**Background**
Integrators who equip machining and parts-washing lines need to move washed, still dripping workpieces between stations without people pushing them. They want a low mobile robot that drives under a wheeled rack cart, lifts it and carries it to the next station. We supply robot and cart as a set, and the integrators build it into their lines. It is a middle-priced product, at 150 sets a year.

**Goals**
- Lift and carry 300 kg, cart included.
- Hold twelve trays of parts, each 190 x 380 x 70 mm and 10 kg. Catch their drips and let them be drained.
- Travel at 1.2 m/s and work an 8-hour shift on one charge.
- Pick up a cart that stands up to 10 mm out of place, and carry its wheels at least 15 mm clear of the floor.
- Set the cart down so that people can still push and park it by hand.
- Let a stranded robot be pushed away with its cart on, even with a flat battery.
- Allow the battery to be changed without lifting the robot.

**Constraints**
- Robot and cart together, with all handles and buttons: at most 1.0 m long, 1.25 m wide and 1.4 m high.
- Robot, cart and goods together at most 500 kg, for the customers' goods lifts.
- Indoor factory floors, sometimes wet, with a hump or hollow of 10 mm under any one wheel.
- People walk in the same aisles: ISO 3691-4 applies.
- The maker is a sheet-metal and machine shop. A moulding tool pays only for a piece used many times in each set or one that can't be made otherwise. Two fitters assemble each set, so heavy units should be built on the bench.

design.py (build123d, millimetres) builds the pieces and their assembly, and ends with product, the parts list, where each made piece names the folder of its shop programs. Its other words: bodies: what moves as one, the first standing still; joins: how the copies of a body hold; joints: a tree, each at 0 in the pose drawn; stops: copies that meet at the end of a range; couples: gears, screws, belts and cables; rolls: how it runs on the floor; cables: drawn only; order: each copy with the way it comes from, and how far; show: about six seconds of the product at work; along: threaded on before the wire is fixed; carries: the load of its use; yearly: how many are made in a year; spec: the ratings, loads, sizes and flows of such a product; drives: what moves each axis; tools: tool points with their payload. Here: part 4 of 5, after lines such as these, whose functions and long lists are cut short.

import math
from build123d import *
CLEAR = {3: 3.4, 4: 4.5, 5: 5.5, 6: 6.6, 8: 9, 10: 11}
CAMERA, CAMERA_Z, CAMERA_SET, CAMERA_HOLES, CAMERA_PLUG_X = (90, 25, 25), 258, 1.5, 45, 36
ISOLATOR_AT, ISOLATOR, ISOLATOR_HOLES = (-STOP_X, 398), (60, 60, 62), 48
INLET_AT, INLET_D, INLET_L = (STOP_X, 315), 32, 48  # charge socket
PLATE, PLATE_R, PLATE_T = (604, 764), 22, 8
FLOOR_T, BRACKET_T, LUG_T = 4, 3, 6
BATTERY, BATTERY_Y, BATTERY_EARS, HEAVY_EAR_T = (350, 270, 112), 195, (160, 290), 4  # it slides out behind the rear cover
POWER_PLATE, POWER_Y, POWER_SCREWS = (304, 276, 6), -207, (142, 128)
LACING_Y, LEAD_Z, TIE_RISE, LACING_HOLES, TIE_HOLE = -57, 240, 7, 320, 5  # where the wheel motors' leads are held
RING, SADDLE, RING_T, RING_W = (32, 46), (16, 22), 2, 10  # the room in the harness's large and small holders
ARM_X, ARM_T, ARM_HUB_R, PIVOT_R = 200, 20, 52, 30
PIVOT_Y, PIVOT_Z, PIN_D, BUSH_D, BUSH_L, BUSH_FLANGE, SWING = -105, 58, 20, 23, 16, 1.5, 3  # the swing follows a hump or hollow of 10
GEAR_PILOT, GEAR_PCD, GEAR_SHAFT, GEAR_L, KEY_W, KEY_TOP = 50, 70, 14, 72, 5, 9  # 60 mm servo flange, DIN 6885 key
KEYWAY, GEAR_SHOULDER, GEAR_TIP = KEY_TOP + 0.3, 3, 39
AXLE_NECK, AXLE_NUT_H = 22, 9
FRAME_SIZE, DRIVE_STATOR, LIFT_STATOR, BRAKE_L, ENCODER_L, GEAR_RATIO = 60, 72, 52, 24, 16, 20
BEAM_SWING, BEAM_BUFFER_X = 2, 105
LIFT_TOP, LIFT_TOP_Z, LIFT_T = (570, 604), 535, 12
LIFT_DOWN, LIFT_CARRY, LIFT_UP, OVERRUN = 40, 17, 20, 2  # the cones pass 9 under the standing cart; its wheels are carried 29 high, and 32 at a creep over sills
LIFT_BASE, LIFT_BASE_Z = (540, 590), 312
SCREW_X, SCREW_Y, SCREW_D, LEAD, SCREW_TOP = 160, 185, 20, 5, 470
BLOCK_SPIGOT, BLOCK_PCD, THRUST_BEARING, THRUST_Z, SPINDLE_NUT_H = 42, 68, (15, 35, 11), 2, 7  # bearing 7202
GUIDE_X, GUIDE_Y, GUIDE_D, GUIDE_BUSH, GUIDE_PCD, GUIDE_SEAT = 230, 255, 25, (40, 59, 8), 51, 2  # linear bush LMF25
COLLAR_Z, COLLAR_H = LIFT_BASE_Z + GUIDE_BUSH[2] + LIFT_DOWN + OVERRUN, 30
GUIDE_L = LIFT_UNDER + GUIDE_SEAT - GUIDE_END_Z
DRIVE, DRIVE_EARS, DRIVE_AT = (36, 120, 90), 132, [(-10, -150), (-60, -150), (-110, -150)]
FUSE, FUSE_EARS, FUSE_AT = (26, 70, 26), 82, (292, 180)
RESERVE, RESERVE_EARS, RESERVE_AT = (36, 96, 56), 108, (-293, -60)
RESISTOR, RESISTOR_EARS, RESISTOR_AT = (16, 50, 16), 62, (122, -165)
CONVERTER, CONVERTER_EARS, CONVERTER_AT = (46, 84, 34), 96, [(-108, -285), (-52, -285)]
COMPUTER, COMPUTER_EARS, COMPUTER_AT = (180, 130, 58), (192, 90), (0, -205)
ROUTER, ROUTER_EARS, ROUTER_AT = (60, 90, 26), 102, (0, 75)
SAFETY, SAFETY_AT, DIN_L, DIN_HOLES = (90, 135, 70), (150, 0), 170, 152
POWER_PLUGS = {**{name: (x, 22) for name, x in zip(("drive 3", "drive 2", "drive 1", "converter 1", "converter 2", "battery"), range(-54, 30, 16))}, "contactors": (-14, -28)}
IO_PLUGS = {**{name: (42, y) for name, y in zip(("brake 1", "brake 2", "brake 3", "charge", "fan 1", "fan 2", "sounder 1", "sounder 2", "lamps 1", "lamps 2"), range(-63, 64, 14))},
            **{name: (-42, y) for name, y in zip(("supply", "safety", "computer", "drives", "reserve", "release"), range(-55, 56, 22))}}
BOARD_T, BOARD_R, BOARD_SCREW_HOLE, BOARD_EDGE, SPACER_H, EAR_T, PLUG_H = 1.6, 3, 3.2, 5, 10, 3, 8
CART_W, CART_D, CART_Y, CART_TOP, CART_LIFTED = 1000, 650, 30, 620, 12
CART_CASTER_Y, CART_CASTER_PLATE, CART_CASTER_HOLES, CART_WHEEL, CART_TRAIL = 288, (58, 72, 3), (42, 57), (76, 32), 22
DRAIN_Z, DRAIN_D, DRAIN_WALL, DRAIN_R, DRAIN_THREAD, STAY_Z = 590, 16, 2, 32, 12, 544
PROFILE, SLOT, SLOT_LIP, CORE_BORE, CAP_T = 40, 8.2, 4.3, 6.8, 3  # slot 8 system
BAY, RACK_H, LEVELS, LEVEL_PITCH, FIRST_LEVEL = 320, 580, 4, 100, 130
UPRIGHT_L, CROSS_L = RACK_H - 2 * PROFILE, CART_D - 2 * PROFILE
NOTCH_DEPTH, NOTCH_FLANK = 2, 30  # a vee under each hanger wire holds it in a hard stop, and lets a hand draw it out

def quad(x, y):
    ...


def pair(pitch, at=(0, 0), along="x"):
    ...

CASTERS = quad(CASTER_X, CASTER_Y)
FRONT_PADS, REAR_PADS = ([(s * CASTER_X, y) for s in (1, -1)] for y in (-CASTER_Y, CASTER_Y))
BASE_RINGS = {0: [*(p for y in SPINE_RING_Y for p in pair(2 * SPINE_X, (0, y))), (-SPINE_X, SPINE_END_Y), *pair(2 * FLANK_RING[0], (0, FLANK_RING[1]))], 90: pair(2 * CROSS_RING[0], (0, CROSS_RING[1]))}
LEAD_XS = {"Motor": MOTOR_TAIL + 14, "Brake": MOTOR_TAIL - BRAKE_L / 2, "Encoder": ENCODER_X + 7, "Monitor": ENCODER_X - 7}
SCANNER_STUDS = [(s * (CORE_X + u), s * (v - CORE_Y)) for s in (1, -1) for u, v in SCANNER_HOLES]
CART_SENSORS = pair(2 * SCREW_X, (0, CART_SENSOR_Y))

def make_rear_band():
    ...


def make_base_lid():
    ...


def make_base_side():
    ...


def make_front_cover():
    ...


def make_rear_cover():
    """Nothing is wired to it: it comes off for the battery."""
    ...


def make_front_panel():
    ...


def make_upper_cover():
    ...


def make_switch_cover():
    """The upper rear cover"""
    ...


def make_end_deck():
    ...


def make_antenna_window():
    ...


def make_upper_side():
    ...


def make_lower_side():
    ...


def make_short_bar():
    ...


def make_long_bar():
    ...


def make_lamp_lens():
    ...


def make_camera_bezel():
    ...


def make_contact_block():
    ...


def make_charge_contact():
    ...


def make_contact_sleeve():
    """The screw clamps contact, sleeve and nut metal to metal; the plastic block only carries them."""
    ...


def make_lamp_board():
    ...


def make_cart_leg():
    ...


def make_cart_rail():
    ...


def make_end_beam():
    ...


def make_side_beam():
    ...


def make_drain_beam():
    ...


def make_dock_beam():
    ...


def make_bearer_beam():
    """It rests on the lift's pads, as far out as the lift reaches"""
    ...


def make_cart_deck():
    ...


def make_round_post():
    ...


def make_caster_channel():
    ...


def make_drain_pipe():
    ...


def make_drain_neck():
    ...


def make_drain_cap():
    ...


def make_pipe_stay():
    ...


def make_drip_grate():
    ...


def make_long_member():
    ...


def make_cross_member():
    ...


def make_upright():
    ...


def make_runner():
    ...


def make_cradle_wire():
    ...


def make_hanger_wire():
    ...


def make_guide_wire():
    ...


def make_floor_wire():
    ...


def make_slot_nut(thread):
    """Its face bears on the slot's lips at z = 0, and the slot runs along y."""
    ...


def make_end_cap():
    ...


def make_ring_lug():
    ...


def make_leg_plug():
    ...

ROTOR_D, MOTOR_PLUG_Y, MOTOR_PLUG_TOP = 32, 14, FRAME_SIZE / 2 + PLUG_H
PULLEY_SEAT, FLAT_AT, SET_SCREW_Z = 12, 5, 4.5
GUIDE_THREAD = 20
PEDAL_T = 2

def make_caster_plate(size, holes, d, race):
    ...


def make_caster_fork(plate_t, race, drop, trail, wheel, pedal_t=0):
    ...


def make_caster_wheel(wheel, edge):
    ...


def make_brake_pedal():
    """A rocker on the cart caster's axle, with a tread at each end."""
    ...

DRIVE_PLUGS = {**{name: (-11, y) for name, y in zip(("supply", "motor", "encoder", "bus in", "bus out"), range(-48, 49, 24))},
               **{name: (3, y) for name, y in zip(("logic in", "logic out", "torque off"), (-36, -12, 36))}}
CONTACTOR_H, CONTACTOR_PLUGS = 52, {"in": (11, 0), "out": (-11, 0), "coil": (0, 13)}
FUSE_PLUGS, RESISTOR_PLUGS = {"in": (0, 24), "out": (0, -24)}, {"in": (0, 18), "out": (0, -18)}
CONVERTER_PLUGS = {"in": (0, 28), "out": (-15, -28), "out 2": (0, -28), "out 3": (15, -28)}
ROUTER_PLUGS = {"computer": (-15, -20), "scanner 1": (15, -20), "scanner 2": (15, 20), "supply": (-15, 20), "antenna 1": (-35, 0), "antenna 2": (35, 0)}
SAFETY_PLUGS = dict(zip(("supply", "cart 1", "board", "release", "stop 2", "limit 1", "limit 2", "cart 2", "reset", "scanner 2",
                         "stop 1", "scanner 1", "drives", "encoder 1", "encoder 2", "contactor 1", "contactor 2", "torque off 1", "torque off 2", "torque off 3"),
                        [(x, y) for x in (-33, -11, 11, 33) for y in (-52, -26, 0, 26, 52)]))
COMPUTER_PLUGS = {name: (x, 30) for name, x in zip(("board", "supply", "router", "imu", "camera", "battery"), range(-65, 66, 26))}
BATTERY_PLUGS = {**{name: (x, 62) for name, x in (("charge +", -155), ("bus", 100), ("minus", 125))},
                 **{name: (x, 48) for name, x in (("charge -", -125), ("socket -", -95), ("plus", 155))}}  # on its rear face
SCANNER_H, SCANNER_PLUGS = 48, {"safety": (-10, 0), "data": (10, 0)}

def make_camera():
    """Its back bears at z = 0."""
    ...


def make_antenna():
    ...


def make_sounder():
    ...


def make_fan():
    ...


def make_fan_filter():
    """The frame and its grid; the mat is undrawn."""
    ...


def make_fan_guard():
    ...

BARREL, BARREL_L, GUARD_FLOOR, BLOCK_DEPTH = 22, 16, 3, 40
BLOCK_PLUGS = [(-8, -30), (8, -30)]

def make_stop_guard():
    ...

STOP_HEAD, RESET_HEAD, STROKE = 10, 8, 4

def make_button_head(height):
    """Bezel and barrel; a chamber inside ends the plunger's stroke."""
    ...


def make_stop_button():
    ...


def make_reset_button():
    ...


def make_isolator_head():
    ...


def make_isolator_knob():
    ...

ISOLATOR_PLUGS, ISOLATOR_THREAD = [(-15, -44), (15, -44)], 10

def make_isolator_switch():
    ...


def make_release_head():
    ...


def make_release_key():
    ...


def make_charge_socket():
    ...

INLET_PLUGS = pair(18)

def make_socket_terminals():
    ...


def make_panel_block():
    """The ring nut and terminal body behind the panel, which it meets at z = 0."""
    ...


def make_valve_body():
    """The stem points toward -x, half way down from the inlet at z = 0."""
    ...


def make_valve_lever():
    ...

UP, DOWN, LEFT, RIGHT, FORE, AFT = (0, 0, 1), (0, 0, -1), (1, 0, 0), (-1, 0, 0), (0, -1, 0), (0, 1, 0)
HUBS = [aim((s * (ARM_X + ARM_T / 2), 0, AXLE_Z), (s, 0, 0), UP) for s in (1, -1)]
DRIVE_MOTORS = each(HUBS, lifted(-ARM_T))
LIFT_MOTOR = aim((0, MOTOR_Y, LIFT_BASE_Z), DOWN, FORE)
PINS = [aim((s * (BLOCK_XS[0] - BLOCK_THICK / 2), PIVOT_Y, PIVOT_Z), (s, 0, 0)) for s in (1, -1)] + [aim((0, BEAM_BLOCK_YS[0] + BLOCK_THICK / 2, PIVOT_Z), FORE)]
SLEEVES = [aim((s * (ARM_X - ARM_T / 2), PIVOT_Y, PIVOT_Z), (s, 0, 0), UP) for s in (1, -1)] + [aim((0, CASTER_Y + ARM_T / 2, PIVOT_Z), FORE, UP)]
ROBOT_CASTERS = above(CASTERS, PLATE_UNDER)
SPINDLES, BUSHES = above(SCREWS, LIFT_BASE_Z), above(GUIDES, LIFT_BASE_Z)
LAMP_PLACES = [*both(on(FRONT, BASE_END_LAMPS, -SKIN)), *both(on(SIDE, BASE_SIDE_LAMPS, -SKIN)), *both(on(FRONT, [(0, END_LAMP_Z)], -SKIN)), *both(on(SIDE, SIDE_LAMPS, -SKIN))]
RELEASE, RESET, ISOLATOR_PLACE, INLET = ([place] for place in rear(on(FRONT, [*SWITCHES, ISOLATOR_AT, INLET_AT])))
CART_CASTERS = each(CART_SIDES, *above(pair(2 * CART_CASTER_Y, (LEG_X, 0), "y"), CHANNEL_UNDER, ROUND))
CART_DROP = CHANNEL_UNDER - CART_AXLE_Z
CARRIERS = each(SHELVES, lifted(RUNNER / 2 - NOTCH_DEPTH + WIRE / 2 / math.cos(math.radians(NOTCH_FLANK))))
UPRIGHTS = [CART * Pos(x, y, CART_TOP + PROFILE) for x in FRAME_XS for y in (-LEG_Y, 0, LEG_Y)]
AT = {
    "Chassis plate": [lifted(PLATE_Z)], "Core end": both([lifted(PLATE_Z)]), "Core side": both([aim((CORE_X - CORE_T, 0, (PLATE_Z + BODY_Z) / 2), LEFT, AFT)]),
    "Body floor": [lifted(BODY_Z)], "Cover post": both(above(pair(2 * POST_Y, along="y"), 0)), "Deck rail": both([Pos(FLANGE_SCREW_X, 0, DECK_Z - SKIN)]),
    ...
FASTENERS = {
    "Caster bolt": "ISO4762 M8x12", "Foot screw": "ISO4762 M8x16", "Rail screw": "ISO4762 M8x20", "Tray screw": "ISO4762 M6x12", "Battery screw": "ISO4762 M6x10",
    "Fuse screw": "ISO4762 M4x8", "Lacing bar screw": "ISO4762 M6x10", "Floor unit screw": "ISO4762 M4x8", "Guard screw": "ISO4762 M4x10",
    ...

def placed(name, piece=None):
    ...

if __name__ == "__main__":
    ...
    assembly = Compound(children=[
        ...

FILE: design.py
        *placed("Rear band", make_rear_band()),  # Rear band
        *placed("Base lid", make_base_lid()),  # Base lid
        *placed("Base side", make_base_side()),  # Base side
        *placed("Front cover", make_front_cover()),  # Front cover
        *placed("Rear cover", make_rear_cover()),  # Rear cover
        *placed("Front panel", make_front_panel()),  # Front panel
        *placed("Upper cover", make_upper_cover()),  # Upper cover
        *placed("Switch cover", make_switch_cover()),  # Switch cover
        *placed("End deck", make_end_deck()),  # End deck
        *placed("Antenna window", make_antenna_window()),  # Antenna window
        *placed("Upper side", make_upper_side()),  # Upper side
        *placed("Lower side", make_lower_side()),  # Lower side
        *placed("Camera bezel", make_camera_bezel()),  # Camera bezel
        *placed("Cover screw"),  # Cover screw
        *placed("Lid screw"),  # Lid screw
        *placed("Short bar", make_short_bar()),  # Short bar
        *placed("Long bar", make_long_bar()),  # Long bar
        *placed("Short bar screw"),  # Short bar screw
        *placed("Long bar screw"),  # Long bar screw
        *placed("Lamp lens", make_lamp_lens()),  # Lamp lens
        *placed("Lamp board", make_lamp_board()),  # Lamp board
        *placed("Lamp screw"),  # Lamp screw
        *placed("Sounder", make_sounder()),  # Sounder
        *placed("Sounder stud"),  # Sounder stud
        *placed("Sounder nut"),  # Sounder nut
        *placed("Contact block", make_contact_block()),  # Contact block
        *placed("Block stud"),  # Block stud
        *placed("Block nut"),  # Block nut
        *placed("Charge contact", make_charge_contact()),  # Charge contact
        *placed("Contact sleeve", make_contact_sleeve()),  # Contact sleeve
        *placed("Contact screw"),  # Contact screw
        *placed("Contact nut"),  # Contact nut
        *placed("Ring lug", make_ring_lug()),  # Ring lug
        *placed("Lug nut"),  # Lug nut
        *placed("Depth camera", make_camera()),  # Depth camera
        *placed("Camera screw"),  # Camera screw
        *placed("Antenna", make_antenna()),  # Antenna
        *placed("Stop guard", make_stop_guard()),  # Stop guard
        *placed("Stop head", make_button_head(STOP_HEAD)),  # Stop head
        *placed("Stop button", make_stop_button()),  # Stop button
        *placed("Stop contacts", make_panel_block()),  # Stop contacts
        *placed("Charge socket", make_charge_socket()),  # Charge socket
        *placed("Isolator head", make_isolator_head()),  # Isolator head
        *placed("Isolator knob", make_isolator_knob()),  # Isolator knob
        *placed("Reset head", make_button_head(RESET_HEAD)),  # Reset head
        *placed("Reset button", make_reset_button()),  # Reset button
        *placed("Socket terminals", make_socket_terminals()),  # Socket terminals
        *placed("Isolator switch", make_isolator_switch()),  # Isolator switch
        *placed("Reset contacts", make_panel_block()),  # Reset contacts
        *placed("Isolator screw"),  # Isolator screw
        *placed("Release head", make_release_head()),  # Release head
        *placed("Release key", make_release_key()),  # Release key
        *placed("Release contacts", make_panel_block()),  # Release contacts
        *placed("Fan filter", make_fan_filter()),  # Fan filter
        *placed("Fan", make_fan()),  # Fan
        *placed("Fan screw"),  # Fan screw
        *placed("Fan guard", make_fan_guard()),  # Fan guard
        *placed("Fan guard screw"),  # Fan guard screw
        *placed("Cart leg", make_cart_leg()),  # Cart leg
        *placed("Leg plug", make_leg_plug()),  # Leg plug
        *placed("Cart rail", make_cart_rail()),  # Cart rail
        *placed("Side beam", make_side_beam()),  # Side beam
        *placed("Drain beam", make_drain_beam()),  # Drain beam
        *placed("Dock beam", make_dock_beam()),  # Dock beam
        *placed("Bearer beam", make_bearer_beam()),  # Bearer beam
        *placed("End beam", make_end_beam()),  # End beam
        *placed("Cart deck", make_cart_deck()),  # Cart deck
        *placed("Round post", make_round_post()),  # Round post
        *placed("Caster channel", make_caster_channel()),  # Caster channel
        *placed("Cart caster plate", make_caster_plate(CART_CASTER_PLATE, CART_CASTER_HOLES, CLEAR[5], 44)),  # Cart caster plate
        *placed("Cart caster fork", make_caster_fork(CART_CASTER_PLATE[2], 44, CART_DROP, CART_TRAIL, CART_WHEEL, PEDAL_T + 0.1)),  # Cart caster fork
        *placed("Cart wheel", make_caster_wheel(CART_WHEEL, 8)),  # Cart wheel
        *placed("Brake pedal", make_brake_pedal()),  # Brake pedal
        *placed("Cart caster screw"),  # Cart caster screw
        *placed("Drain pipe", make_drain_pipe()),  # Drain pipe
        *placed("Drain neck", make_drain_neck()),  # Drain neck
        *placed("Drain cap", make_drain_cap()),  # Drain cap
        *placed("Pipe stay", make_pipe_stay()),  # Pipe stay
        *placed("Valve body", make_valve_body()),  # Valve body
        *placed("Valve lever", make_valve_lever()),  # Valve lever
        *placed("Drip grate", make_drip_grate()),  # Drip grate
        *placed("Long member", make_long_member()),  # Long member
        *placed("Cross member", make_cross_member()),  # Cross member
        *placed("Upright", make_upright()),  # Upright
        *placed("End cap", make_end_cap()),  # End cap
        *placed("Cross screw"),  # Cross screw
        *placed("Upright screw"),  # Upright screw
        *placed("Rack nut", make_slot_nut(8)),  # Rack nut
        *placed("Rack screw"),  # Rack screw
        *placed("Runner", make_runner()),  # Runner
        *placed("Runner screw"),  # Runner screw
        *placed("Runner nut", make_slot_nut(5)),  # Runner nut
        *placed("Cradle wire", make_cradle_wire()),  # Cradle wire
        *placed("Hanger wire", make_hanger_wire()),  # Hanger wire
        *placed("Guide wire", make_guide_wire()),  # Guide wire
        *placed("Floor wire", make_floor_wire()),  # Floor wire
    ])


# ---------------------------------------------------------------- the product
def every(*pieces):
    return [f"{piece}-{k + 1}" for piece in pieces for k in range(len(AT[piece]))]


def share(k, count, *pieces):
    """The copies of these pieces that belong to the k-th of count like units."""
    return [copy for piece in pieces for copy in every(piece)[k * len(AT[piece]) // count:(k + 1) * len(AT[piece]) // count]]


def place_of(copy):
    piece, _, number = copy.rpartition("-")
    return AT[piece][int(number) - 1]


def spot(place, *local):
    return [round(v, 3) for v in (place * Pos(*local or (0, 0, 0))).position]


def heading(place, *local):
    return [round(b - a, 3) for a, b in zip(spot(place), spot(place, *local or UP))]


def nearest(copy, piece):
    return min(every(piece), key=lambda other: (place_of(other).position - place_of(copy).position).length)


def joined(how, these, those):
    return [[a, b, how] for a in these for b in those]


def fitted(how, piece, into):
    """Each copy of the piece, joined to the nearest copy of the other."""
    return [[copy, nearest(copy, into), how] for copy in every(piece)]


def put(copies, way=UP, travel=60):
    return [{"put": list(copies), "from": list(way), "travel": travel}]


def drive_in(copies, travel=None, way=UP):
    """Steps that bring each copy in along its own axis, those of one direction together."""
    sizes = [FASTENERS.get(copy.rpartition("-")[0], "").partition("x")[2] for copy in copies]
    ways = [heading(place_of(copy), *way) for copy in copies]
    travel = travel or max(float(size or 0) for size in sizes) + 12
    return [step for k, w in enumerate(ways) if w not in ways[:k] for step in put([c for c, v in zip(copies, ways) if v == w], w, travel)]


def group(name, steps, way=UP, travel=60):
    return [{"group": name, "steps": steps}, *put(["@" + name], way, travel)]


def first(*copies):
    return [{"put": list(copies)}]


def back(way):
    return [-v for v in way]


def thread(male, d, pitch, start, end):
    return {"male": male, "d": d, "pitch": pitch, "from": list(start), "to": list(end)}


def made(material, finish, *names, **more):
    return {name: {"folder": name.lower().replace(" ", "_"), "material": material, "finish": finish, **more} for name in names}


def bought(name, finish, grams, *threads, **more):
    return {"bought": name, "finish": finish, "grams": grams, **({"threads": list(threads)} if threads else {}), **more}


def gearmotor(use, watts, encoder, stator_grams, rotor_grams):
    name = f"servo gearmotor 48 V {watts} W 3000 rpm, planetary gearbox {GEAR_RATIO}:1, 24 V spring brake, {encoder}"
    parts = {"gearbox": ("aluminium", 750), "output": ("steel", 450), "stator": ("black paint", stator_grams), "rotor": ("steel", rotor_grams), "brake": ("blackened steel", 380), "encoder": ("black plastic", 90)}
    return {f"{use} {part}": bought(name, finish, grams) for part, (finish, grams) in parts.items()}


WHITE, CART_WHITE, BLUE, GREY = "#f4f5f7 paint", "#f0f1f3 paint", "#1f4f94 paint", "#b4b4b2 paint"
S235, DC01, ALU, C45 = "mild steel S235", "steel DC01", "aluminium 6061-T6", "steel C45"
ROBOT_CASTER, CART_CASTER = "plate swivel caster 65 x 36, crowned polyurethane, 150 kg", "plate swivel caster 76 x 32 with side brake, 100 kg"
BALL_SCREW, IDLER, VALVE = "ball screw SFU2005 20 x 5 with nut, wipers and machined end", "belt idler 30 x 19 with ball bearings", "ball valve DN12 stainless with lever and hose tail"
STOP_BUTTON, PUSH_BUTTON, KNOB = "emergency stop button 40, latching, M22", "push button with return spring, M22", "lockable isolator handle with detent, 64 x 64"
KEY_SWITCH, SENSOR = "key switch with detent, M22", "inductive proximity sensor M12, 24 V PNP, 4 mm"
THRUST, WHEEL_BEARING = "sealed angular contact bearing 7202 B-2RS 15 x 35 x 11", "sealed ball bearing 6205-2RS 25 x 52 x 15"
BARREL_THREAD, RING_THREAD = thread(True, BARREL, 1, (0, 0, 0), (0, 0, -BARREL_L)), thread(False, BARREL, 1, (0, 0, 0), (0, 0, -BARREL_L))

PIECES = {
    **made(S235, GREY, "Chassis plate", "Core end", "Core side", "Cover post", "Deck rail", "Cover tab", "Skirt bracket", "Wheel guard", "Battery guide", "Frame foot", "Frame post", "Frame rail"),
    **made(S235, GREY, "Body floor", threads=[thread(False, 4, 0.7, (x, y, FLOOR_T), (x, y, 0)) for x, y in SCANNER_STUDS]),
    **made(S235, "zinc steel", "Lacing bar", "Limit bracket", "Caster pad"), **made("aluminium 5052-H32", "aluminium", "Battery tray", "Belt guard", "Guard end"),
    **{name: {"folder": "stop_washer", "material": S235, "finish": "zinc steel"} for name in ("Stop washer", "Cone washer")},
    **made(ALU, "aluminium", "Arm", "Caster beam", "Pivot block", "Lift base", "Push tube", "Power plate"),
    **made(ALU, "aluminium", "Lift top", threads=[thread(False, 12, 1, (x, y, 0), (x, y, -LIFT_T)) for x, y in CART_SENSORS]),
    **made(C45, "blackened steel", "Hub housing", "Pivot sleeve", "Pivot pin", "Bearing block"),
    **made(C45, "blackened steel", "Axle", threads=[thread(True, 25, 1.5, (0, 0, -12), (0, 0, 1))]),
    **made(C45, "zinc steel", "Locating cone"), **made(S235, "blackened steel", "Wheel rim"),
    **made("TPU", "#c8702a plastic", "Tyre"), **made("brass C360", "brass", "Contact sleeve"),
    **made("rubber NBR", "black rubber", "Load pad"),
    **made(DC01, BLUE, "Front band", "Rear band", "Base lid", "Base side", "Drip grate"),
    **made(DC01, WHITE, "Front cover", "Rear cover", "Front panel", "Upper cover", "Switch cover", "End deck", "Upper side", "Lower side", "Housing end", "Housing side"),
    **made("acetal (POM)", "#f4f5f7 plastic", "Short bar", "Long bar"), **made("PC", "#ffffff plastic", "Lamp lens"),
    **made("PA12", "#f4f5f7 plastic", "Antenna window", "Camera bezel"), **made("PA12", "black plastic", "Contact block"), **made("copper", "nickel", "Charge contact"),
    **made("FR4", "green", "Lamp board", "Power board", "IO board"),
    **made(S235, CART_WHITE, "Cart leg", "Cart rail", "Side beam", "Drain beam", "Dock beam", "Bearer beam", "End beam", "Cart deck", "Round post", "Caster channel", "Pipe stay"),
    **made("stainless steel 304", "stainless steel", "Drain pipe", "Drain neck", "Drain cap"),
    **made("aluminium 6063-T6", "aluminium", "Long member", "Cross member", "Upright", "Runner"),
    **made(S235, "black paint", "Cradle wire", "Hanger wire", "Guide wire", "Floor wire"),

    **{name: {"bought": size} for name, size in FASTENERS.items()},
    **{name: {"bought": FASTENERS[name], "finish": "blackened steel"} for name in ("Cover screw", "Lid screw")}, "Sounder stud": {"bought": FASTENERS["Sounder stud"], "finish": BLUE},
    **{name: {"bought": FASTENERS[name], "material": "brass C360", "finish": "brass"} for name in ("Contact screw", "Contact nut", "Lug nut")},
    "Ring lug": bought("angled ring terminal M4 for 4 mm2", "tin", 3, material="copper"),
    "Shoulder screw": bought("shoulder screw DIN 923 M5 x 5", "zinc steel", 4, thread(True, 5, 0.8, (0, 0, 0), (0, 0, -7))),
    **{f"{lead} lead tie": bought("push-mount cable tie for a 5 hole", "black plastic", 1, material="PA6") for lead in LEAD_XS},
    "Caster plate": bought(ROBOT_CASTER, "zinc steel", 330), "Caster fork": bought(ROBOT_CASTER, "zinc steel", 260), "Caster wheel": bought(ROBOT_CASTER, "#c8702a plastic", 420),
    "Cart caster plate": bought(CART_CASTER, "zinc steel", 170), "Cart caster fork": bought(CART_CASTER, "zinc steel", 170), "Cart wheel": bought(CART_CASTER, "black rubber", 170),
    "Brake pedal": bought(CART_CASTER, "zinc steel", 20),
    "Pivot bush": bought(f"flanged oil-filled bronze bush 20 x 23 x {BUSH_L}", "bronze", 18, material="phosphor bronze"),
    **{name: bought("polyurethane buffer 20 x 10 with M6 stud", "#c8702a plastic", 9, thread(True, 6, 1, (0, 0, 0), (0, 0, PLATE_T)), material="TPU") for name in ("Droop buffer", "Bump buffer", "Beam buffer")},
    **{name: bought(f"screw-mount cable ring {room[0]} x {room[1]}", "black plastic", grams, material="PA6")
       for names, room, grams in ((("Lift ring", "Frame ring"), RING, 4), (("Lift saddle", "Skirt saddle"), SADDLE, 2)) for name in names},
    "Pin clip": bought("circlip DIN 471 20 x 1.2", "blackened steel", 2, material="spring steel"), "Hub clip": bought("circlip DIN 472 52 x 2", "blackened steel", 9, material="spring steel"),
    "Block clip": bought("circlip DIN 472 35 x 1.5", "blackened steel", 4, material="spring steel"),
    "Hub bearing outer": bought(WHEEL_BEARING, "steel", 85), "Hub bearing inner": bought(WHEEL_BEARING, "steel", 45),
    "Thrust bearing outer": bought(THRUST, "steel", 30), "Thrust bearing inner": bought(THRUST, "steel", 15),
    "Axle nut": bought("slotted locknut GUK M25 x 1.5 with nylon insert", "steel", 36, thread(False, 25, 1.5, (0, 0, 0), (0, 0, AXLE_NUT_H))),
    "Spindle nut": bought("slotted locknut GUK M15 x 1 with nylon insert", "steel", 12, thread(False, 15, 1, (0, 0, 0), (0, 0, SPINDLE_NUT_H))),
    **gearmotor("Drive", 400, "safety encoder with two outputs", 1000, 380), **gearmotor("Lift", 200, "multi-turn absolute encoder", 700, 280),
    "Ball screw": bought(BALL_SCREW, "steel", 430, thread(True, 15, 1, (0, 0, -13), (0, 0, THRUST_Z + 1))), "Ball nut": bought(BALL_SCREW, "steel", 380),
    "Screw pulley": bought("timing pulley HTD 5M 24 teeth, bore 12", "aluminium", 65, thread(False, 4, 0.7, (14, 0, SET_SCREW_Z), (PULLEY_SEAT / 2, 0, SET_SCREW_Z))),
    "Motor pulley": bought("timing pulley HTD 5M 24 teeth, bore 14 with keyway", "aluminium", 60, thread(False, 4, 0.7, (14, 0, SET_SCREW_Z), (KEYWAY, 0, SET_SCREW_Z))),
    "Belt": bought("timing belt HTD 1595-5M-15", "black rubber", 90, material="rubber CR"), "Idler sleeve": bought(IDLER, "steel", 25), "Idler roller": bought(IDLER, "aluminium", 45),
    "Guide shaft": bought(f"linear shaft {GUIDE_D} h6 x {GUIDE_L}, hardened to 60 HRC and ground, both ends tapped M8", "chrome", 1120,
                          thread(False, 8, 1.25, (0, 0, 0), (0, 0, GUIDE_THREAD)), thread(False, 8, 1.25, (0, 0, GUIDE_L), (0, 0, GUIDE_L - GUIDE_THREAD))),
    "Linear bush": bought("flanged linear ball bush LMF25UU", "steel", 340), "Stop collar": bought(f"double-wide split clamp collar 25 x 45 x {COLLAR_H}", "blackened steel", 245),
    **{name: bought(SENSOR, "nickel", 30, thread(True, 12, 1, (0, 0, 0), (0, 0, -40))) for name in ("Limit sensor", "Cart sensor")},
    "Battery": bought("LiFePO4 battery pack 48 V 36 Ah in steel case, with BMS protection, thermistors and CAN", "dark grey paint", 19500),
    "Servo drive": bought("servo drive 48 V, 12 A rated, 36 A peak, CANopen, 24 V logic supply, safe torque off", "black paint", 480),
    "Contactor": bought("DC contactor 48 V 100 A, 24 V coil, mirror contact", "black plastic", 190), "Main fuse": bought("fuse holder with fuse 50 A 58 V", "black plastic", 70),
    "Charge contactor": bought("DC contactor 48 V 100 A, 24 V coil", "black plastic", 190), "Charge fuse": bought("fuse holder with fuse 40 A 58 V", "black plastic", 70),
    "Reserve battery": bought("NiMH buffer module 24 V 0.8 Ah, with its own charger and fuse", "dark grey paint", 380),
    "Precharge resistor": bought("aluminium-housed resistor 22 ohm 50 W", "#c9a23a paint", 30),
    "Converter 24 V": bought("DC/DC converter 48 V to 24 V 200 W", "aluminium", 300), "Converter 12 V": bought("DC/DC converter 48 V to 12 V 100 W", "aluminium", 280),
    "Board spacer": bought("hexagon spacer M3 x 10, male-female", "brass", 2, thread(True, 3, 0.5, (0, 0, 0), (0, 0, -6)), thread(False, 3, 0.5, (0, 0, SPACER_H), (0, 0, SPACER_H - 7))),
    "Computer": bought("fanless industrial computer 12 V 45 W", "dark grey paint", 1900), "Router": bought("wireless router with Ethernet switch 12 V 6 W", "dark grey paint", 260),
    "Inertial sensor": bought("inertial measurement unit, USB 5 V 0.5 W", "#d8641e paint", 35), "DIN rail": bought("top hat rail 35 x 7.5", "zinc steel", 60),
    "Safety controller": bought("safety controller 24 V 8 W with speed monitor for two encoders and rail clip", "yellow plastic", 620),
    "Scanner": bought("safety laser scanner 270 degrees, 24 V 4 W", "#2b3c5c plastic", 330),
    "Depth camera": bought("stereo depth camera 90 x 25 x 25, USB 5 V 3 W", "#1c1018 plastic", 72, *(thread(False, 3, 0.5, (x, 0, 0), (x, 0, 4.5)) for x, _ in pair(CAMERA_HOLES))),
    "Antenna": bought("self-adhesive WLAN antenna", "black plastic", 25), "Sounder": bought("sounder 24 V 2 W", "black plastic", 30),
    "Fan": bought("fan 80 x 25, 24 V 2 W", "black plastic", 85, material="PBT-GF30"), "Fan filter": bought("filter cassette with mat for an 80 mm fan", "black plastic", 14, material="PA6"),
    "Fan guard": bought("wire finger guard for an 80 mm fan", "chrome", 18),

    "Stop guard": bought("emergency stop guard for 22 mm", "#d9961a plastic", 45), "Stop head": bought(STOP_BUTTON, "black plastic", 18, BARREL_THREAD), "Stop button": bought(STOP_BUTTON, "#e0282e plastic", 20),
    "Stop contacts": bought("stop switch block 2 NC, 24 V 3 A, with ring nut", "black plastic", 35, RING_THREAD),
    "Charge socket": bought("touch-proof charging inlet 58 V 30 A, M32, with cap", "black plastic", 45, thread(True, INLET_D, 1.5, (0, 0, 0), (0, 0, -BARREL_L))),
    "Socket terminals": bought("inlet terminal body 58 V 30 A, with ring nut", "black plastic", 60, thread(False, INLET_D, 1.5, (0, 0, 0), (0, 0, -BARREL_L))),
    "Isolator head": bought(KNOB, "yellow plastic", 30), "Isolator knob": bought(KNOB, "red plastic", 25),
    "Isolator switch": bought("battery isolator switch 48 V 63 A DC, four-screw panel mount", "black plastic", 260,
                              *(thread(False, 4, 0.7, (x, y, 0), (x, y, -ISOLATOR_THREAD)) for x, y in quad(ISOLATOR_HOLES / 2, ISOLATOR_HOLES / 2))),
    "Release head": bought(KEY_SWITCH, "chrome", 30, BARREL_THREAD), "Release key": bought(KEY_SWITCH, "nickel", 20),
    "Release contacts": bought("switch block 1 NO and 1 NC, 24 V 3 A, with ring nut", "black plastic", 35, RING_THREAD),
    "Reset head": bought(PUSH_BUTTON, "black plastic", 14, BARREL_THREAD), "Reset button": bought(PUSH_BUTTON, "blue plastic", 6),
    "Reset contacts": bought("switch block 1 NO, 24 V 3 A, with ring nut", "black plastic", 30, RING_THREAD),
    "Valve body": bought(VALVE, "stainless steel", 240, thread(False, DRAIN_D, 1.5, (0, 0, 0), (0, 0, -DRAIN_THREAD - 2)), material="stainless steel 316"),
    "Valve lever": bought(VALVE, "stainless steel", 40, material="stainless steel 304"),
    **{name: bought(f"cable grommet 28 for a 34 hole in {t} plate", "black rubber", 6, material="rubber EPDM") for name, t in (("Grommet", PLATE_T), ("Sounder grommet", POWER_PLATE[2]))},
    "Way grommet": bought("oval cable grommet for an 80 x 20 slot", "black rubber", 8, material="rubber EPDM"),
    "Leg plug": bought("ribbed tube insert 40 x 40 x 2", "#f0f1f3 plastic", 7, material="HDPE"),
    "End cap": bought("profile end cap 40 x 40 with access hole", "aluminium", 7, material="PA6"),
    "Rack nut": bought("slot nut 8 M8", "zinc steel", 9, thread(False, 8, 1.25, (0, 0, 2), (0, 0, -6))), "Runner nut": bought("slot nut 8 M5", "zinc steel", 11, thread(False, 5, 0.8, (0, 0, 2), (0, 0, -6))),
}

SIDES = ("left", "right")
CARRIER_COUNT = len(CARRIERS)
GEARBOX_SCREWS = [share(k, 3, "Gearbox screw") for k in range(3)]
FRONT_CASTERS, REAR_CASTERS = ([CASTERS.index(at) for at in pads] for pads in (FRONT_PADS, REAR_PADS))
ROCKERS = ("left arm", "right arm", "caster beam")
BODIES = {"chassis": every("Chassis plate")}
JOINTS, COUPLES = [], []


def hinge(name, parent, copies, at, axis, **more):
    BODIES[name] = copies
    JOINTS.append({"name": name, "type": "hinge", "on": parent, "moves": name, "at": list(at), "axis": list(axis), **more})


for k, side in enumerate(SIDES):
    hinge(f"{side} arm", "chassis", share(k, 2, "Arm", "Hub housing", "Hub screw", "Hub bearing outer", "Hub clip", "Drive gearbox", "Drive stator", "Drive brake", "Drive encoder") + GEARBOX_SCREWS[k]
          + share(k, 3, "Pivot sleeve", "Sleeve screw", "Pivot bush") + share(k, 4, "Caster pad", "Pad screw") + share(FRONT_CASTERS[k], 4, "Caster plate", "Caster bolt"),
          spot(SLEEVES[k], 0, 0, ARM_T / 2), LEFT, range=[-SWING, SWING], holds_by="load")  # the floor sets the rocker, like the beam of a balance
    hinge(f"{side} wheel", f"{side} arm", share(k, 2, "Axle", "Axle nut", "Hub bearing inner", "Wheel rim", "Tyre", "Wheel screw", "Drive output"), spot(HUBS[k]), LEFT)
    hinge(f"{side} rotor", f"{side} arm", share(k, 2, "Drive rotor"), spot(DRIVE_MOTORS[k], 0, 0, -GEAR_L), LEFT)
    COUPLES.append({"follows": f"{side} rotor", "drive": f"{side} wheel", "ratio": GEAR_RATIO, "between": share(k, 2, "Drive rotor", "Drive output"), "unit": True})
hinge("caster beam", "chassis", every("Caster beam") + share(2, 3, "Pivot sleeve", "Sleeve screw", "Pivot bush") + share(1, 2, "Caster pad", "Pad screw")
      + [copy for k in REAR_CASTERS for copy in share(k, 4, "Caster plate", "Caster bolt")],
      spot(AT["Caster beam"][0]), AFT, range=[-BEAM_SWING, BEAM_SWING], holds_by="load")  # the floor sets it too

BODIES["lift"] = every("Lift top", "Ball nut", "Push tube", "Nut screw", "Tube screw", "Guide shaft", "Stop collar", "Stop washer", "Stop screw", "Shaft screw", "Load pad", "Locating cone",
                       "Cone washer", "Cone screw", "Cart sensor", "Cart sensor nut", "Housing end", "Housing side", "Housing screw")
JOINTS.append({"name": "lift", "type": "slide", "on": "chassis", "moves": "lift", "at": spot(BUSHES[0]), "axis": list(UP), "range": [-LIFT_DOWN - OVERRUN, LIFT_UP + OVERRUN]})
hinge("lift pulley", "chassis", every("Lift output", "Motor pulley", "Key set screw"), spot(LIFT_MOTOR), UP)
hinge("lift rotor", "chassis", every("Lift rotor"), spot(LIFT_MOTOR, 0, 0, -GEAR_L), UP)
for k in range(4):
    hinge(f"spindle {k + 1}", "chassis", share(k, 4, "Ball screw", "Thrust bearing inner", "Spindle nut", "Screw pulley", "Pulley set screw"), spot(SPINDLES[k]), UP)
for k in range(2):
    hinge(f"idler {k + 1}", "chassis", share(k, 2, "Idler roller"), spot(AT["Idler roller"][k]), UP)
COUPLES += [
    *({"follows": f"spindle {k + 1}", "drive": "lift", "ratio": -360 / LEAD, "between": share(k, 4, "Ball screw", "Ball nut"), "unit": True} for k in range(4)),
    {"follows": "lift pulley", "drive": "spindle 1", "between": ["Motor pulley-1", "Screw pulley-1"], "belt": "Belt-1"},
    *({"follows": f"spindle {k}", "drive": "lift pulley", "between": [f"Screw pulley-{k}", "Motor pulley-1"], "belt": "Belt-1"} for k in (2, 3, 4)),
    *({"follows": f"idler {k}", "drive": "lift pulley", "between": [f"Idler roller-{k}", "Motor pulley-1"], "belt": "Belt-1", "crossed": True} for k in (1, 2)),
    {"follows": "lift rotor", "drive": "lift pulley", "ratio": GEAR_RATIO, "between": ["Lift rotor-1", "Lift output-1"], "unit": True},
]

SET_DOWN = LIFT_DOWN - CART_LIFTED
BODIES["cart"] = every("Cart leg", "Leg plug", "Cart rail", "Side beam", "Drain beam", "Dock beam", "Bearer beam", "End beam", "Cart deck", "Round post", "Caster channel", "Cart caster plate", "Cart caster screw",
                       "Drain pipe", "Drain neck", "Drain cap", "Pipe stay", "Valve body", "Drip grate",
                       "Long member", "Cross member", "Upright", "End cap", "Cross screw", "Upright screw", "Rack nut", "Rack screw", "Runner", "Runner screw", "Runner nut",
                       "Cradle wire", "Hanger wire", "Guide wire", "Floor wire")
JOINTS.append({"name": "cart", "type": "slide", "on": "lift", "moves": "cart", "at": spot(AT["Locating cone"][0]), "axis": list(UP), "range": [0, LIFT_TOP_Z], "lifts_off": True, "comes_out": True})
# The valve is drawn open and shuts at 90; its ball stays undrawn, and its thread is sealed with tape.
hinge("drain valve", "cart", every("Valve lever"), spot(AT["Valve lever"][0]), LEFT, range=[0, 90], holds_by=["Valve lever-1", "Valve body-1"])
for k in range(4):
    hinge(f"caster {k + 1}", f"{SIDES[FRONT_CASTERS.index(k)]} arm" if k in FRONT_CASTERS else "caster beam", share(k, 4, "Caster fork"), spot(ROBOT_CASTERS[k]), UP)
    hinge(f"caster wheel {k + 1}", f"caster {k + 1}", share(k, 4, "Caster wheel"), spot(AT["Caster wheel"][k]), LEFT)
    hinge(f"cart caster {k + 1}", "cart", share(k, 4, "Cart caster fork"), spot(CART_CASTERS[k]), UP)
    hinge(f"cart wheel {k + 1}", f"cart caster {k + 1}", share(k, 4, "Cart wheel"), spot(AT["Cart wheel"][k]), LEFT)
    hinge(f"cart brake {k + 1}", f"cart caster {k + 1}", share(k, 4, "Brake pedal"), spot(AT["Brake pedal"][k]), heading(AT["Brake pedal"][k]), range=[0, 30], holds_by=share(k, 4, "Brake pedal", "Cart caster fork"))
for name, button, head in (("front stop", "Stop button-1", "Stop head-1"), ("rear stop", "Stop button-2", "Stop head-2"), ("reset", "Reset button-1", "Reset head-1")):
    BODIES[name] = [button]
    JOINTS.append({"name": name, "type": "slide", "on": "chassis", "moves": name, "at": spot(place_of(button)), "axis": heading(place_of(button), *DOWN), "range": [0, STROKE], "holds_by": [button, head]})
hinge("isolator", "chassis", every("Isolator knob"), spot(ISOLATOR_PLACE[0]), AFT, range=[0, 90], holds_by=every("Isolator knob", "Isolator head"))
hinge("brake release", "chassis", every("Release key"), spot(RELEASE[0]), AFT, range=[0, 90], holds_by=every("Release key", "Release head"))

SIDE_BEAM_COPIES = every("Side beam", "Drain beam")
LAMPS_OF = {"Front band-1": (0, 1), "Rear band-1": (2, 3), "Base side-1": (4, 5), "Base side-2": (6, 7), "Upper cover-1": (8,), "Switch cover-1": (9,), "Upper side-1": (10, 11), "Upper side-2": (12, 13)}

JOINS = [
    # MAG fillet and stitch welds
    *joined("weld", every("Core end", "Core side", "Skirt bracket", "Wheel guard", "Battery guide"), every("Chassis plate")), *joined("weld", every("Core end", "Core side", "Cover post", "Cover tab"), every("Body floor")),
    *(join for k in range(2) for join in joined("weld", share(k, 2, "Deck rail"), share(k, 2, "Cover post"))),
    *fitted("weld", "Frame post", "Frame foot"), *fitted("weld", "Frame post", "Frame rail"),
    *(join for k in range(2) for join in joined("weld", [*share(k, 2, "Cart rail"), SIDE_BEAM_COPIES[k]], share(k, 2, "Cart leg"))
      + joined("weld", share(k, 2, "Round post"), share(2 * k, 4, "Cart rail") + share(k, 2, "Caster channel"))),
    *joined("weld", ["End beam-1"], ["Cart leg-1", "Cart leg-4"]), *joined("weld", ["End beam-2"], ["Cart leg-2", "Cart leg-3"]), *joined("weld", every("Dock beam", "Bearer beam"), every("End beam")),
    *joined("weld", every("Cart deck"), every("End beam", "Side beam", "Drain beam")), ["Pipe stay-1", "Drain beam-1", "weld"],
    # TIG, tight all round, with 309L filler against the mild steel
    *joined("weld", every("Drain neck", "Drain cap", "Pipe stay"), every("Drain pipe")), *joined("weld", every("Drain neck"), every("Cart deck")),
    # The rack's foot, its butt joints and its screws are bedded in sealant, so that each bay holds its drips.
    *joined("glue", share(0, 2, "Long member") + every("Cross member")[::2], every("Cart deck")),
    # TIG corner welds, ground flush
    ["Base lid-1", "Front band-1", "weld"], ["Base lid-2", "Rear band-1", "weld"], ["End deck-1", "Upper cover-1", "weld"], ["End deck-2", "Switch cover-1", "weld"],
    # resistance welds at the wires' crossings
    *(join for k in range(CARRIER_COUNT) for join in joined("weld", share(k, CARRIER_COUNT, "Hanger wire"), share(k, CARRIER_COUNT, "Cradle wire", "Guide wire"))
      + joined("weld", share(k, CARRIER_COUNT, "Floor wire"), share(k, CARRIER_COUNT, "Cradle wire"))
      + joined("rests", share(k, CARRIER_COUNT, "Hanger wire"), share(k, CARRIER_COUNT, "Runner"))),
    ["Drip grate-1", "Cart deck-1", "rests"],
    *(join for k in range(4) for join in joined("press", share(k, 4, "End cap"), share(k, 4, "Long member"))),
    *fitted("press", "Pivot bush", "Pivot sleeve"), *fitted("press", "Pivot dowel", "Pivot block"),
    *fitted("press", "Hub bearing inner", "Axle"), *fitted("overmould", "Tyre", "Wheel rim"), *fitted("press", "Leg plug", "Cart leg"),
    # These rings are push fits, held between a shoulder and a circlip or locknut
    *fitted("press", "Hub bearing outer", "Hub housing"), *fitted("press", "Thrust bearing outer", "Bearing block"), *fitted("press", "Thrust bearing inner", "Ball screw"),
    *fitted("snap", "Way grommet", "Lift base"), *(join for lead in LEAD_XS for join in fitted("snap", f"{lead} lead tie", "Lacing bar")),
    *fitted("snap", "Grommet", "Chassis plate"), *fitted("snap", "Sounder grommet", "Power plate"), *fitted("snap", "Pin clip", "Pivot pin"), *fitted("snap", "Hub clip", "Hub housing"), *fitted("snap", "Block clip", "Bearing block"),
    *fitted("clamp", "Stop collar", "Guide shaft"), ["Safety controller-1", "DIN rail-1", "clamp"],
    *fitted("glue", "Load pad", "Lift top"),
    *([f"Lamp lens-{k + 1}", cover, "glue"] for cover, lamps in LAMPS_OF.items() for k in lamps),
    *([f"Antenna window-{k}", f"End deck-{k}", "glue"] for k in (1, 2)), *([f"Antenna-{k}", f"Antenna window-{k}", "glue"] for k in (1, 2)), ["Camera bezel-1", "Front cover-1", "glue"],
    *fitted("press", "Sounder stud", "Front band"), *fitted("press", "Block stud", "Rear band"),  # self-clinching studs, drawn without their flush heads
]


def caster_screws(screws, plate, length, sideways):
    """Each screw comes up beside the fork, and moves in under the plate."""
    outward = lambda copy: Vector(sideways) * 2 * (place_of(copy).position - place_of(nearest(copy, plate)).position).dot(Vector(sideways))
    return [{"put": [copy], "path": [[0, 0, -length], [round(v) for v in outward(copy)], [0, 0, -100]]} for copy in screws]


def chassis_steps():
    return [*first("Chassis plate-1"), *put(every("Core end")), *put(every("Core side")), *put(every("Skirt bracket"), DOWN), *put(every("Wheel guard", "Battery guide")), *put(every("Body floor")),
            *put(every("Cover post", "Cover tab")), *put(every("Deck rail"))]


def caster_steps(k):
    return [*put(share(k, 4, "Caster plate", "Caster fork", "Caster wheel"), DOWN), *caster_screws(share(k, 4, "Caster bolt"), "Caster plate", 14, LEFT)]


def sleeve_steps(k):
    own = lambda *pieces: share(k, 3, *pieces)
    pivot = [*first(*own("Pivot sleeve")), *drive_in(own("Pivot bush"), 20)]
    return [*group(f"{ROCKERS[k]} pivot", pivot, back(heading(SLEEVES[k])), 60), *drive_in(own("Sleeve screw"))]


def pad_steps(k, way):
    return [*put(share(k, 4, "Caster pad"), way, 90), *drive_in(share(k, 4, "Pad screw"))]


def beam_steps():
    return [*first("Caster beam-1"), *sleeve_steps(2), *pad_steps(2, LEFT), *pad_steps(3, RIGHT), *(step for k in REAR_CASTERS for step in caster_steps(k))]


def drive_steps(k):
    own = lambda *pieces: share(k, 2, *pieces)
    out = heading(HUBS[k])
    rings = lambda n: put(share(2 * k + n, 4, "Hub bearing outer", "Hub bearing inner"), out, 50)
    hub = [*first(*own("Hub housing")), *rings(0), *rings(1), *put(own("Hub clip"), out, 15), *put(own("Axle"), out, 70), *put(own("Axle nut"), back(out), 25)]
    wheel = [*first(*own("Wheel rim")), {"put": own("Tyre"), "in_place": "poured"}]  # it is injected round the rim
    return [*first(*own("Arm")), *sleeve_steps(k), *group(f"{SIDES[k]} hub", hub, out, 30), *drive_in(own("Hub screw"), 50),
            *put(own("Drive gearbox", "Drive output", "Drive stator", "Drive rotor", "Drive brake", "Drive encoder"), back(out), 50), *drive_in(GEARBOX_SCREWS[k]),
            *group(f"{SIDES[k]} wheel", wheel, out, 60), *drive_in(own("Wheel screw")), *pad_steps(k, FORE), *caster_steps(FRONT_CASTERS[k])]


def rocker_steps(k, buffers, steps):
    """The blocks stay dowelled to the chassis; with the pin drawn, the rocker drops out below."""
    own = lambda *pieces: share(k, 3, *pieces)
    out = heading(PINS[k])
    blocks = [step for n in (2 * k, 2 * k + 1) for step in group(f"pivot block {n + 1}", [*first(*share(n, 6, "Pivot block")), *put(share(n, 6, "Pivot dowel"), UP, 20)], DOWN)]
    return [*blocks, *drive_in(own("Pivot screw")), *put(buffers, DOWN, 20), *group(ROCKERS[k], steps, DOWN, 180),
            *put(own("Pivot pin"), back(out), 120), *put(own("Pin clip"), out, 12), *drive_in(own("Pin set screw"))]


def spindle_steps(k):
    own = lambda *pieces: share(k, 4, *pieces)
    rings = lambda n: put(share(2 * k + n, 8, "Thrust bearing outer", "Thrust bearing inner"), UP, 40)
    block = [*first(*own("Bearing block")), *rings(0), *rings(1), *put(own("Block clip"), UP, 15)]
    return [*first(*own("Ball screw", "Ball nut")), *put(own("Push tube"), UP, 100), *drive_in(own("Nut screw")), *group(f"bearing block {k + 1}", block, DOWN, 80), *put(own("Spindle nut"), DOWN, 45)]


def lift_steps():
    return [*first("Lift base-1"), *(step for k in range(4) for step in group(f"spindle {k + 1}", spindle_steps(k))), *drive_in(every("Block screw"), 40),
            *put(every("Linear bush")), *drive_in(every("Bush screw")), *put(every("Guide shaft"), UP, 110), *put(every("Stop collar"), UP, 185),
            *put(every("Stop washer"), DOWN, 15), *drive_in(every("Stop screw")),
            *put(every("Lift gearbox", "Lift output", "Lift stator", "Lift rotor", "Lift brake", "Lift encoder")), *drive_in(GEARBOX_SCREWS[2]),
            *put(every("Screw pulley", "Motor pulley"), DOWN, 40), *drive_in(every("Pulley set screw", "Key set screw")),
            {"put": every("Belt"), "in_place": "wound"},  # an endless belt, laid over the pulleys from below
            *(step for k in range(2) for step in put(share(k, 2, "Idler sleeve", "Idler roller"), DOWN, 30)),
            *drive_in(every("Idler bolt")), *put(every("Idler washer"), UP, 20), *put(every("Idler nut"), UP, 20),
            *put(every("Guard end"), DOWN, 50), *put(every("Belt guard"), DOWN, 50), *drive_in(every("Guard screw")), *put(every("Way grommet"), UP, 20),
            *put(every("Lift ring", "Lift saddle")), *drive_in(every("Lift ring screw"), 60),
            *put(every("Limit bracket")), *drive_in(every("Limit screw")), *put(every("Sensor nut")[1::2], AFT, 30),
            *put(every("Limit sensor"), RIGHT, 50), *put(every("Sensor nut")[::2], RIGHT, 30),
            *put(every("Computer", "Router", "Inertial sensor")), *group("safety rail", [*first("DIN rail-1"), *put(every("Safety controller"), FORE, DIN_L)]),
            *drive_in(every("Control unit screw", "DIN rail screw"), 100),
            *board_steps("IO board", 1)]


def board_steps(board, k):
    return [*put(share(k, 2, "Board spacer"), UP, 20), *put(every(board), UP, 20), *drive_in(share(k, 2, "Board screw"))]


def lamp_steps(cover):
    own = lambda piece: [copy for k in LAMPS_OF[cover] for copy in share(k, len(LAMP_PLACES), piece)]
    return [*drive_in(own("Lamp lens"), 15, DOWN), *drive_in(own("Lamp board"), 15, DOWN), *drive_in(own("Lamp screw"))]


def cover_steps():
    steps = []
    for k, (out, side) in enumerate(((FORE, LEFT), (AFT, RIGHT))):
        own = lambda *pieces: share(k, 2, *pieces)
        inward, band_copy = back(out), ("Front band-1", "Rear band-1")[k]
        fittings = ([*put(every("Sounder stud"), out, 15), *put(every("Sounder"), inward, 20), *put(every("Sounder nut"), inward, 15)] if k == 0 else
                    [*put(every("Block stud"), out, 20), *put(every("Contact block"), inward, 20), *put(every("Block nut"), inward, 15), *put(every("Charge contact"), out, 15),
                     *drive_in(every("Contact screw")), *(step for piece in ("Contact sleeve", "Contact nut", "Ring lug", "Lug nut") for step in put(every(piece), inward, 15))])
        upper_copy = ("Upper cover-1", "Switch cover-1")[k]
        upper = [*first(upper_copy), *put(own("End deck"), UP, 15), *put(own("Antenna window"), DOWN, 15), *put(own("Antenna"), DOWN, 15), *lamp_steps(upper_copy),
                 *put(own("Stop guard"), out, 15), *put(own("Stop head", "Stop button"), out, 65), *put(own("Stop contacts"), inward, 25)]
        if k == 0:
            lower = group("lower front cover", [*first("Front cover-1"), *put(every("Camera bezel"), inward, 20), *put(every("Depth camera"), out, 45), *drive_in(every("Camera screw"))], out, 100)
        else:
            lower = put(every("Rear cover"), out, 100)
            upper += [*put(every("Fan filter"), inward, 20), *put(every("Fan"), inward, 20), *drive_in(every("Fan screw")), *put(every("Fan guard"), inward, 15), *drive_in(every("Fan guard screw")),
                      *(step for unit in (("Charge socket",), ("Isolator head", "Isolator knob"), ("Reset head", "Reset button"), ("Release head", "Release key")) for step in put(every(*unit), out, 25)),
                      *put(every("Socket terminals", "Isolator switch", "Reset contacts", "Release contacts"), inward, 25), *drive_in(every("Isolator screw"))]
        end = ("front", "rear")[k]
        steps += [*group(f"{end} skirt", [*first(band_copy), *put(own("Base lid"), UP, 15), *fittings, *lamp_steps(band_copy)], out, 100),
                  *group(f"{SIDES[k]} skirt", [*first(*own("Base side")), *lamp_steps(own("Base side")[0])], side, 80),
                  *drive_in([copy for copy in every("Lid screw") if place_of(copy).position.X * side[0] > 0], 60), *lower, *group(f"upper {end} cover", upper, out, 120),
                  *group(f"lower {SIDES[k]} side", [*first(*own("Lower side")), *put(own("Long bar"), side, 15), *drive_in(own("Long bar screw"))], side, 30),
                  *group(f"upper {SIDES[k]} side", [*first(*own("Upper side")), *put(own("Short bar"), side, 15), *drive_in(own("Short bar screw")), *lamp_steps(own("Upper side")[0])], side, 60)]
    return [*steps, *put(every("Front panel"), FORE, 20), *drive_in(every("Cover screw"))]


def rack_steps():
    def upright(n):
        own = f"Upright-{n + 1}"
        nuts = [nut for nut in every("Runner nut") if nearest(nut, "Upright") == own]
        rising = [sorted({spot(place_of(nut))[2] for nut in nuts})[k:k + 1] for k in range(LEVELS)] if nuts else []
        return [*first(own), *(step for z in rising for step in put([nut for nut in nuts if spot(place_of(nut))[2] in z], UP, UPRIGHT_L)), *drive_in(share(n, len(UPRIGHTS), "Upright screw"))]

    def ladder(k):
        low, high = share(k, 4, "Cross member")
        return [*first(low), *(step for nut, way in zip(share(k, 4, "Rack nut"), (FORE, AFT)) for step in put([nut], way, CROSS_L / 2)),
                *group(f"upright {3 * k + 2}", upright(3 * k + 1), FORE, CROSS_L / 2 + PROFILE), *put([high], FORE, CROSS_L / 2 + PROFILE), *drive_in(share(k, 4, "Cross screw"))]

    steps = first(*share(0, 2, "Long member"))
    for k in (1, 2, 0, 3):
        way = RIGHT if k < 2 else LEFT
        steps += [*group(f"ladder {k + 1}", ladder(k), way, BAY + 2 * PROFILE),
                  *(step for n in (3 * k, 3 * k + 2) for step in group(f"upright {n + 1}", upright(n), way, BAY + 2 * PROFILE))]
    return [*steps, *put(share(1, 2, "Long member"), LEFT, CART_W + 10), *drive_in(every("End cap"), 20), *put(every("Runner"), FORE, CART_D + 10), *drive_in(every("Runner screw"))]


def cart_steps():
    def side(k):
        own = lambda *pieces: share(k, 2, *pieces)
        return [*first(*own("Cart leg")), *put([*own("Cart rail"), SIDE_BEAM_COPIES[k]], LEFT), *put(own("Round post"), DOWN), *put(own("Caster channel"), DOWN)]

    def carrier(k):
        own = lambda *pieces: share(k, CARRIER_COUNT, *pieces)
        return [*first(*own("Cradle wire")), *put(own("Floor wire"), UP, 100), *put(own("Hanger wire"), UP, 20), *put(own("Guide wire"), DOWN, 100)]

    return [*group("left cart side", side(0)), *put(every("End beam")), *put(every("Dock beam", "Bearer beam"), UP, 100), *group("right cart side", side(1), RIGHT),
            *group("drain", [*first("Drain pipe-1"), *put(every("Drain cap"), LEFT, 15)], RIGHT, CART_W), *put(every("Pipe stay"), DOWN, 120), *put(every("Drain neck")),
            *put(every("Cart deck")), *put(every("Leg plug"), DOWN, 20), *put(every("Valve body", "Valve lever"), DOWN, 20),
            *(step for k in range(4) for step in put(share(k, 4, "Cart caster plate", "Cart caster fork", "Cart wheel", "Brake pedal"), DOWN)),
            *caster_screws(every("Cart caster screw"), "Cart caster plate", 9, AFT),
            *put(every("Drip grate")), *group("rack", rack_steps()), *drive_in(every("Rack screw"), 100),
            *(step for k in range(CARRIER_COUNT) for step in ({"group": f"carrier {k + 1}", "steps": carrier(k)}, {"put": [f"@carrier {k + 1}"], "path": [[0, 0, NOTCH_DEPTH + 1], [0, -CART_D, 0]]}))]


def frame_steps(k):
    return [*first(*share(k, 2, "Frame rail")), *put(share(k, 2, "Frame post"), DOWN), *put(share(k, 2, "Frame foot"), DOWN)]


ORDER = [
    *group("chassis", chassis_steps()),
    *rocker_steps(2, every("Beam buffer"), beam_steps()), *put(every("Grommet")),
    *(step for k in range(2) for step in rocker_steps(k, share(k, 2, "Droop buffer", "Bump buffer"), drive_steps(k))),
    *put(every("Battery tray", "Lacing bar"), UP, 360), *drive_in(every("Tray screw", "Shoulder screw", "Lacing bar screw"), 360),
    *put(every("Main fuse"), LEFT), *put(every("Charge fuse", "Charge contactor", "Reserve battery"), RIGHT), *drive_in(every("Fuse screw", "Floor unit screw"), 80),
    *put(every(*(f"{lead} lead tie" for lead in LEAD_XS)), UP, 15),
    *group("power plate", [*first("Power plate-1"), *put(every("Servo drive", "Contactor", "Precharge resistor", "Converter 24 V", "Converter 12 V")), *drive_in(every("Power unit screw")),
                           *board_steps("Power board", 0), *put(every("Sounder grommet"), UP, 20)], UP, 360), *drive_in(every("Power plate screw")),
    *(step for k in range(2) for step in group(f"{SIDES[k]} frame", frame_steps(k), UP, 360)), *drive_in(every("Foot screw")),
    *drive_in(every("Frame ring", "Skirt saddle"), 20), *drive_in(every("Ring screw"), 60),
    *({"put": share(k, 2, piece), "path": [[0, 0, 70], [0, s * 120, 0]]} for piece in ("Scanner stud", "Levelling nut", "Scanner", "Scanner nut") for k, s in enumerate((-1, 1))),
    *group("lift base", lift_steps(), UP, 240), *drive_in(every("Rail screw")),
    *group("lift top", [*first("Lift top-1"), *put(every("Locating cone"), UP, 20), *put(every("Cone washer"), DOWN, 15), *drive_in(every("Cone screw")), *put(every("Load pad"), UP, 15),
                        *put(every("Cart sensor"), DOWN, 20), *put(every("Cart sensor nut"), DOWN, 45),
                        *put(every("Housing end"), DOWN, 20), *put(every("Housing side"), DOWN, 20), *drive_in(every("Housing screw"))], UP, 130),
    *drive_in(every("Tube screw", "Shaft screw")), *put(every("Battery"), AFT, 370), *drive_in(every("Battery screw")), *cover_steps(), *group("cart", cart_steps(), UP, 560),
]

# Rails
#   48 V, 50 A   battery > main fuse > isolator > power board
#   48 V, 30 A   dock contacts > charge contactor > charge fuse 40 A > battery; the touch-proof socket joins ahead of that fuse
#                the IO board closes the contactor only while the robot stands at a dock that has answered, so the bare contacts are otherwise dead
#   48 V motors  power board > contactor 1 > contactor 2 > fuses 20, 20 and 15 A > drives 1, 2 and 3; each gives its motor 36 A for 2 s, and draws 25 A at most
#                contactor 2 closes half a second after contactor 1, once the resistor across it has charged the drives
#   24 V, 8 A    fuse 7.5 A > converter > IO board, safety controller, and the logic and encoders of all three drives, which stay alive in every stop
#   24 V, 1 A    reserve battery, kept charged through the IO board > release key > both wheel brakes
#   12 V, 8 A    fuse 5 A > converter > computer and router; the computer's USB feeds camera and inertial sensor with 5 V
# Drivers and inputs
#   left wheel, right wheel, lift: motor and encoder on drives 1, 2 and 3; brakes on the IO board's outputs 1, 2 and 3, fed through the safety controller
#   safety controller, in: both stop buttons (two channels each), reset, both scanners, each wheel encoder's second output, both limit sensors, both cart sensors, the release key
#   safety controller, out: torque off to each drive on a lead of its own, the brakes' feed, both contactors, and the scanners' fields, chosen by speed, direction and load
#     a scanner trips: the drives ramp down under watch (SS1), then torque goes off and the brakes fall in at rest; the contactors stay shut
#     a stop button: the same ramp, and after one second at most both contactors open too, until reset
#     travel needs "down" with no cart, or "up" with both cart sensors on: a cart that perches on a cone, or sinks with a broken belt, stops the robot
#   release key: opens both wheel brakes with no processor, isolator or main battery, and holds torque off; the lift's brake stays on, and the robot is pushed with its cart
#   charge contactor, fans, sounders and the ring of lamps: IO board, on one CAN bus with the computer and the drives
#   scanners' data, antennas and computer: router
# At the IO board the leads end in JST housings, keyed by series and pin count; only like loads share one
# The fixed leads lie in rings and saddles and are laced between them; the lacing is undrawn
BEND, XT60_PITCH, XT90_PITCH = 4, 7.2, 10.9  # bends are four diameters; the contactors' plug is larger than the battery's, so that they can't be swapped
BODY_OF = {copy: body for body, copies in BODIES.items() for copy in copies}
RED, BLACK, SCREENED, ORANGE = "red rubber", "black rubber", "grey rubber", "orange rubber"


def plug(copy, at, z, way=UP):
    return BODY_OF.get(copy, "chassis"), Vector(spot(place_of(copy), *at, z)), Vector(heading(place_of(copy), *way))


def cable(d, finish, start, end, way):
    """way lists the moves along the axes, such as "z230 y-85 x"; an axis without a number runs to the far plug. A list as start is a slack loop from a moving plug."""
    through = list(start) if isinstance(start, list) else [start]
    corners = [through[-1][1]]
    for move in way.split():
        axes = move.rstrip("-0123456789")
        goal = [float(move[1:])] * 3 if axes != move else end[1]
        corners.append(Vector(*(new if axis in axes else old for axis, old, new in zip("xyz", corners[-1], goal))))
    corners.append(end[1])
    legs = [(b - a).normalized() for a, b in zip(corners, corners[1:])]
    for corner, before, after in zip(corners[1:], legs, legs[1:]):
        through += [("chassis", corner - before * BEND * d, before), ("chassis", corner + after * BEND * d, after)]
    through.append((end[0], end[1], legs[-1]))
    return {"d": d, "finish": finish, "through": [[body, [round(v, 2) for v in at], [round(v, 3) for v in along]] for body, at, along in through]}


def top_plugs(copy, table, height):
    return {name: plug(copy, at, height) for name, at in table.items()}


def motor_plugs(use, k, stator):
    return {part: plug(f"{use} {part}-{k}", (MOTOR_PLUG_TOP, MOTOR_PLUG_Y), z, LEFT) for part, z in (("stator", 14 - GEAR_L - stator), ("brake", -BRAKE_L / 2), ("encoder", -ENCODER_L / 2))}


def wheel_leads(k):
    """Each rises from the rocking motor in a free loop to its tie."""
    ends, forward = motor_plugs("Drive", k, DRIVE_STATOR), 1 if k == 1 else -1
    encoder, monitor = (plug(f"Drive encoder-{k}", (MOTOR_PLUG_TOP, s * forward * MOTOR_PLUG_Y), -ENCODER_L / 2, LEFT) for s in (1, -1))
    starts = {"Motor": ends["stator"], "Brake": ends["brake"], "Encoder": encoder, "Monitor": monitor}
    return {lead.lower(): [start, ("chassis", Vector(forward * LEAD_XS[lead], LACING_Y + 6, LEAD_Z), Vector(FORE))] for lead, start in starts.items()}


def lift_loop(copy):
    """A cart sensor's lead bows outward, with slack for the stroke, and enters the ring below."""
    start = plug(copy, (0, 0), -46, DOWN)
    out = math.copysign(1, start[1].X)
    x, y = BASE_RINGS[90][1]
    return [start, ("chassis", Vector(out * (x + 66), y, LIFT_BASE_Z + 80), Vector(DOWN)), ("chassis", Vector(out * (x + 26), y, LIFT_BASE_Z + 40), Vector(-out, 0, 0))]


def terminals(copy, reach=16, places=BLOCK_PLUGS):
    return [plug(copy, (x, reach + PLUG_H), z, AFT) for x, z in places]


def beside(end, x=0, y=0):
    return end[0], end[1] + Vector(x, y), end[2]


battery = {name: plug("Battery-1", (x, BATTERY[1] / 2 + PLUG_H), z, AFT) for name, (x, z) in BATTERY_PLUGS.items()}
resistor, reserve = top_plugs("Precharge resistor-1", RESISTOR_PLUGS, RESISTOR[2] + PLUG_H), plug("Reserve battery-1", (0, 0), RESERVE[2] + PLUG_H)
charge_fuse, charger = top_plugs("Charge fuse-1", FUSE_PLUGS, FUSE[2] + PLUG_H), top_plugs("Charge contactor-1", CONTACTOR_PLUGS, CONTACTOR_H + PLUG_H)
computer = {name: plug("Computer-1", (x, COMPUTER[1] / 2 + PLUG_H), z, AFT) for name, (x, z) in COMPUTER_PLUGS.items()}
fuse, router, safety = top_plugs("Main fuse-1", FUSE_PLUGS, FUSE[2] + PLUG_H), top_plugs("Router-1", ROUTER_PLUGS, ROUTER[2] + PLUG_H), top_plugs("Safety controller-1", SAFETY_PLUGS, SAFETY[2] + PLUG_H)
power, io = top_plugs("Power board-1", POWER_PLUGS, BOARD_T), top_plugs("IO board-1", IO_PLUGS, BOARD_T)

volts_24, volts_12 = (top_plugs(copy, CONVERTER_PLUGS, CONVERTER[2] + PLUG_H) for copy in every("Converter 24 V", "Converter 12 V"))
contactor = [top_plugs(copy, CONTACTOR_PLUGS, CONTACTOR_H + PLUG_H) for copy in every("Contactor")]
drive = [top_plugs(copy, DRIVE_PLUGS, DRIVE[2] + PLUG_H) for copy in every("Servo drive")]
scanner = [top_plugs(copy, SCANNER_PLUGS, SCANNER_H + PLUG_H) for copy in every("Scanner")]
wheel, lift_motor = [wheel_leads(1), wheel_leads(2)], motor_plugs("Lift", 1, LIFT_STATOR)
release, reset, *stop = (terminals(copy) for copy in every("Release contacts", "Reset contacts", "Stop contacts"))
isolator, socket = terminals("Isolator switch-1", ISOLATOR[1] / 2, ISOLATOR_PLUGS), [plug("Socket terminals-1", at, -INLET_L, DOWN) for at in INLET_PLUGS]
cart_sensor = [lift_loop(copy) for copy in every("Cart sensor")]
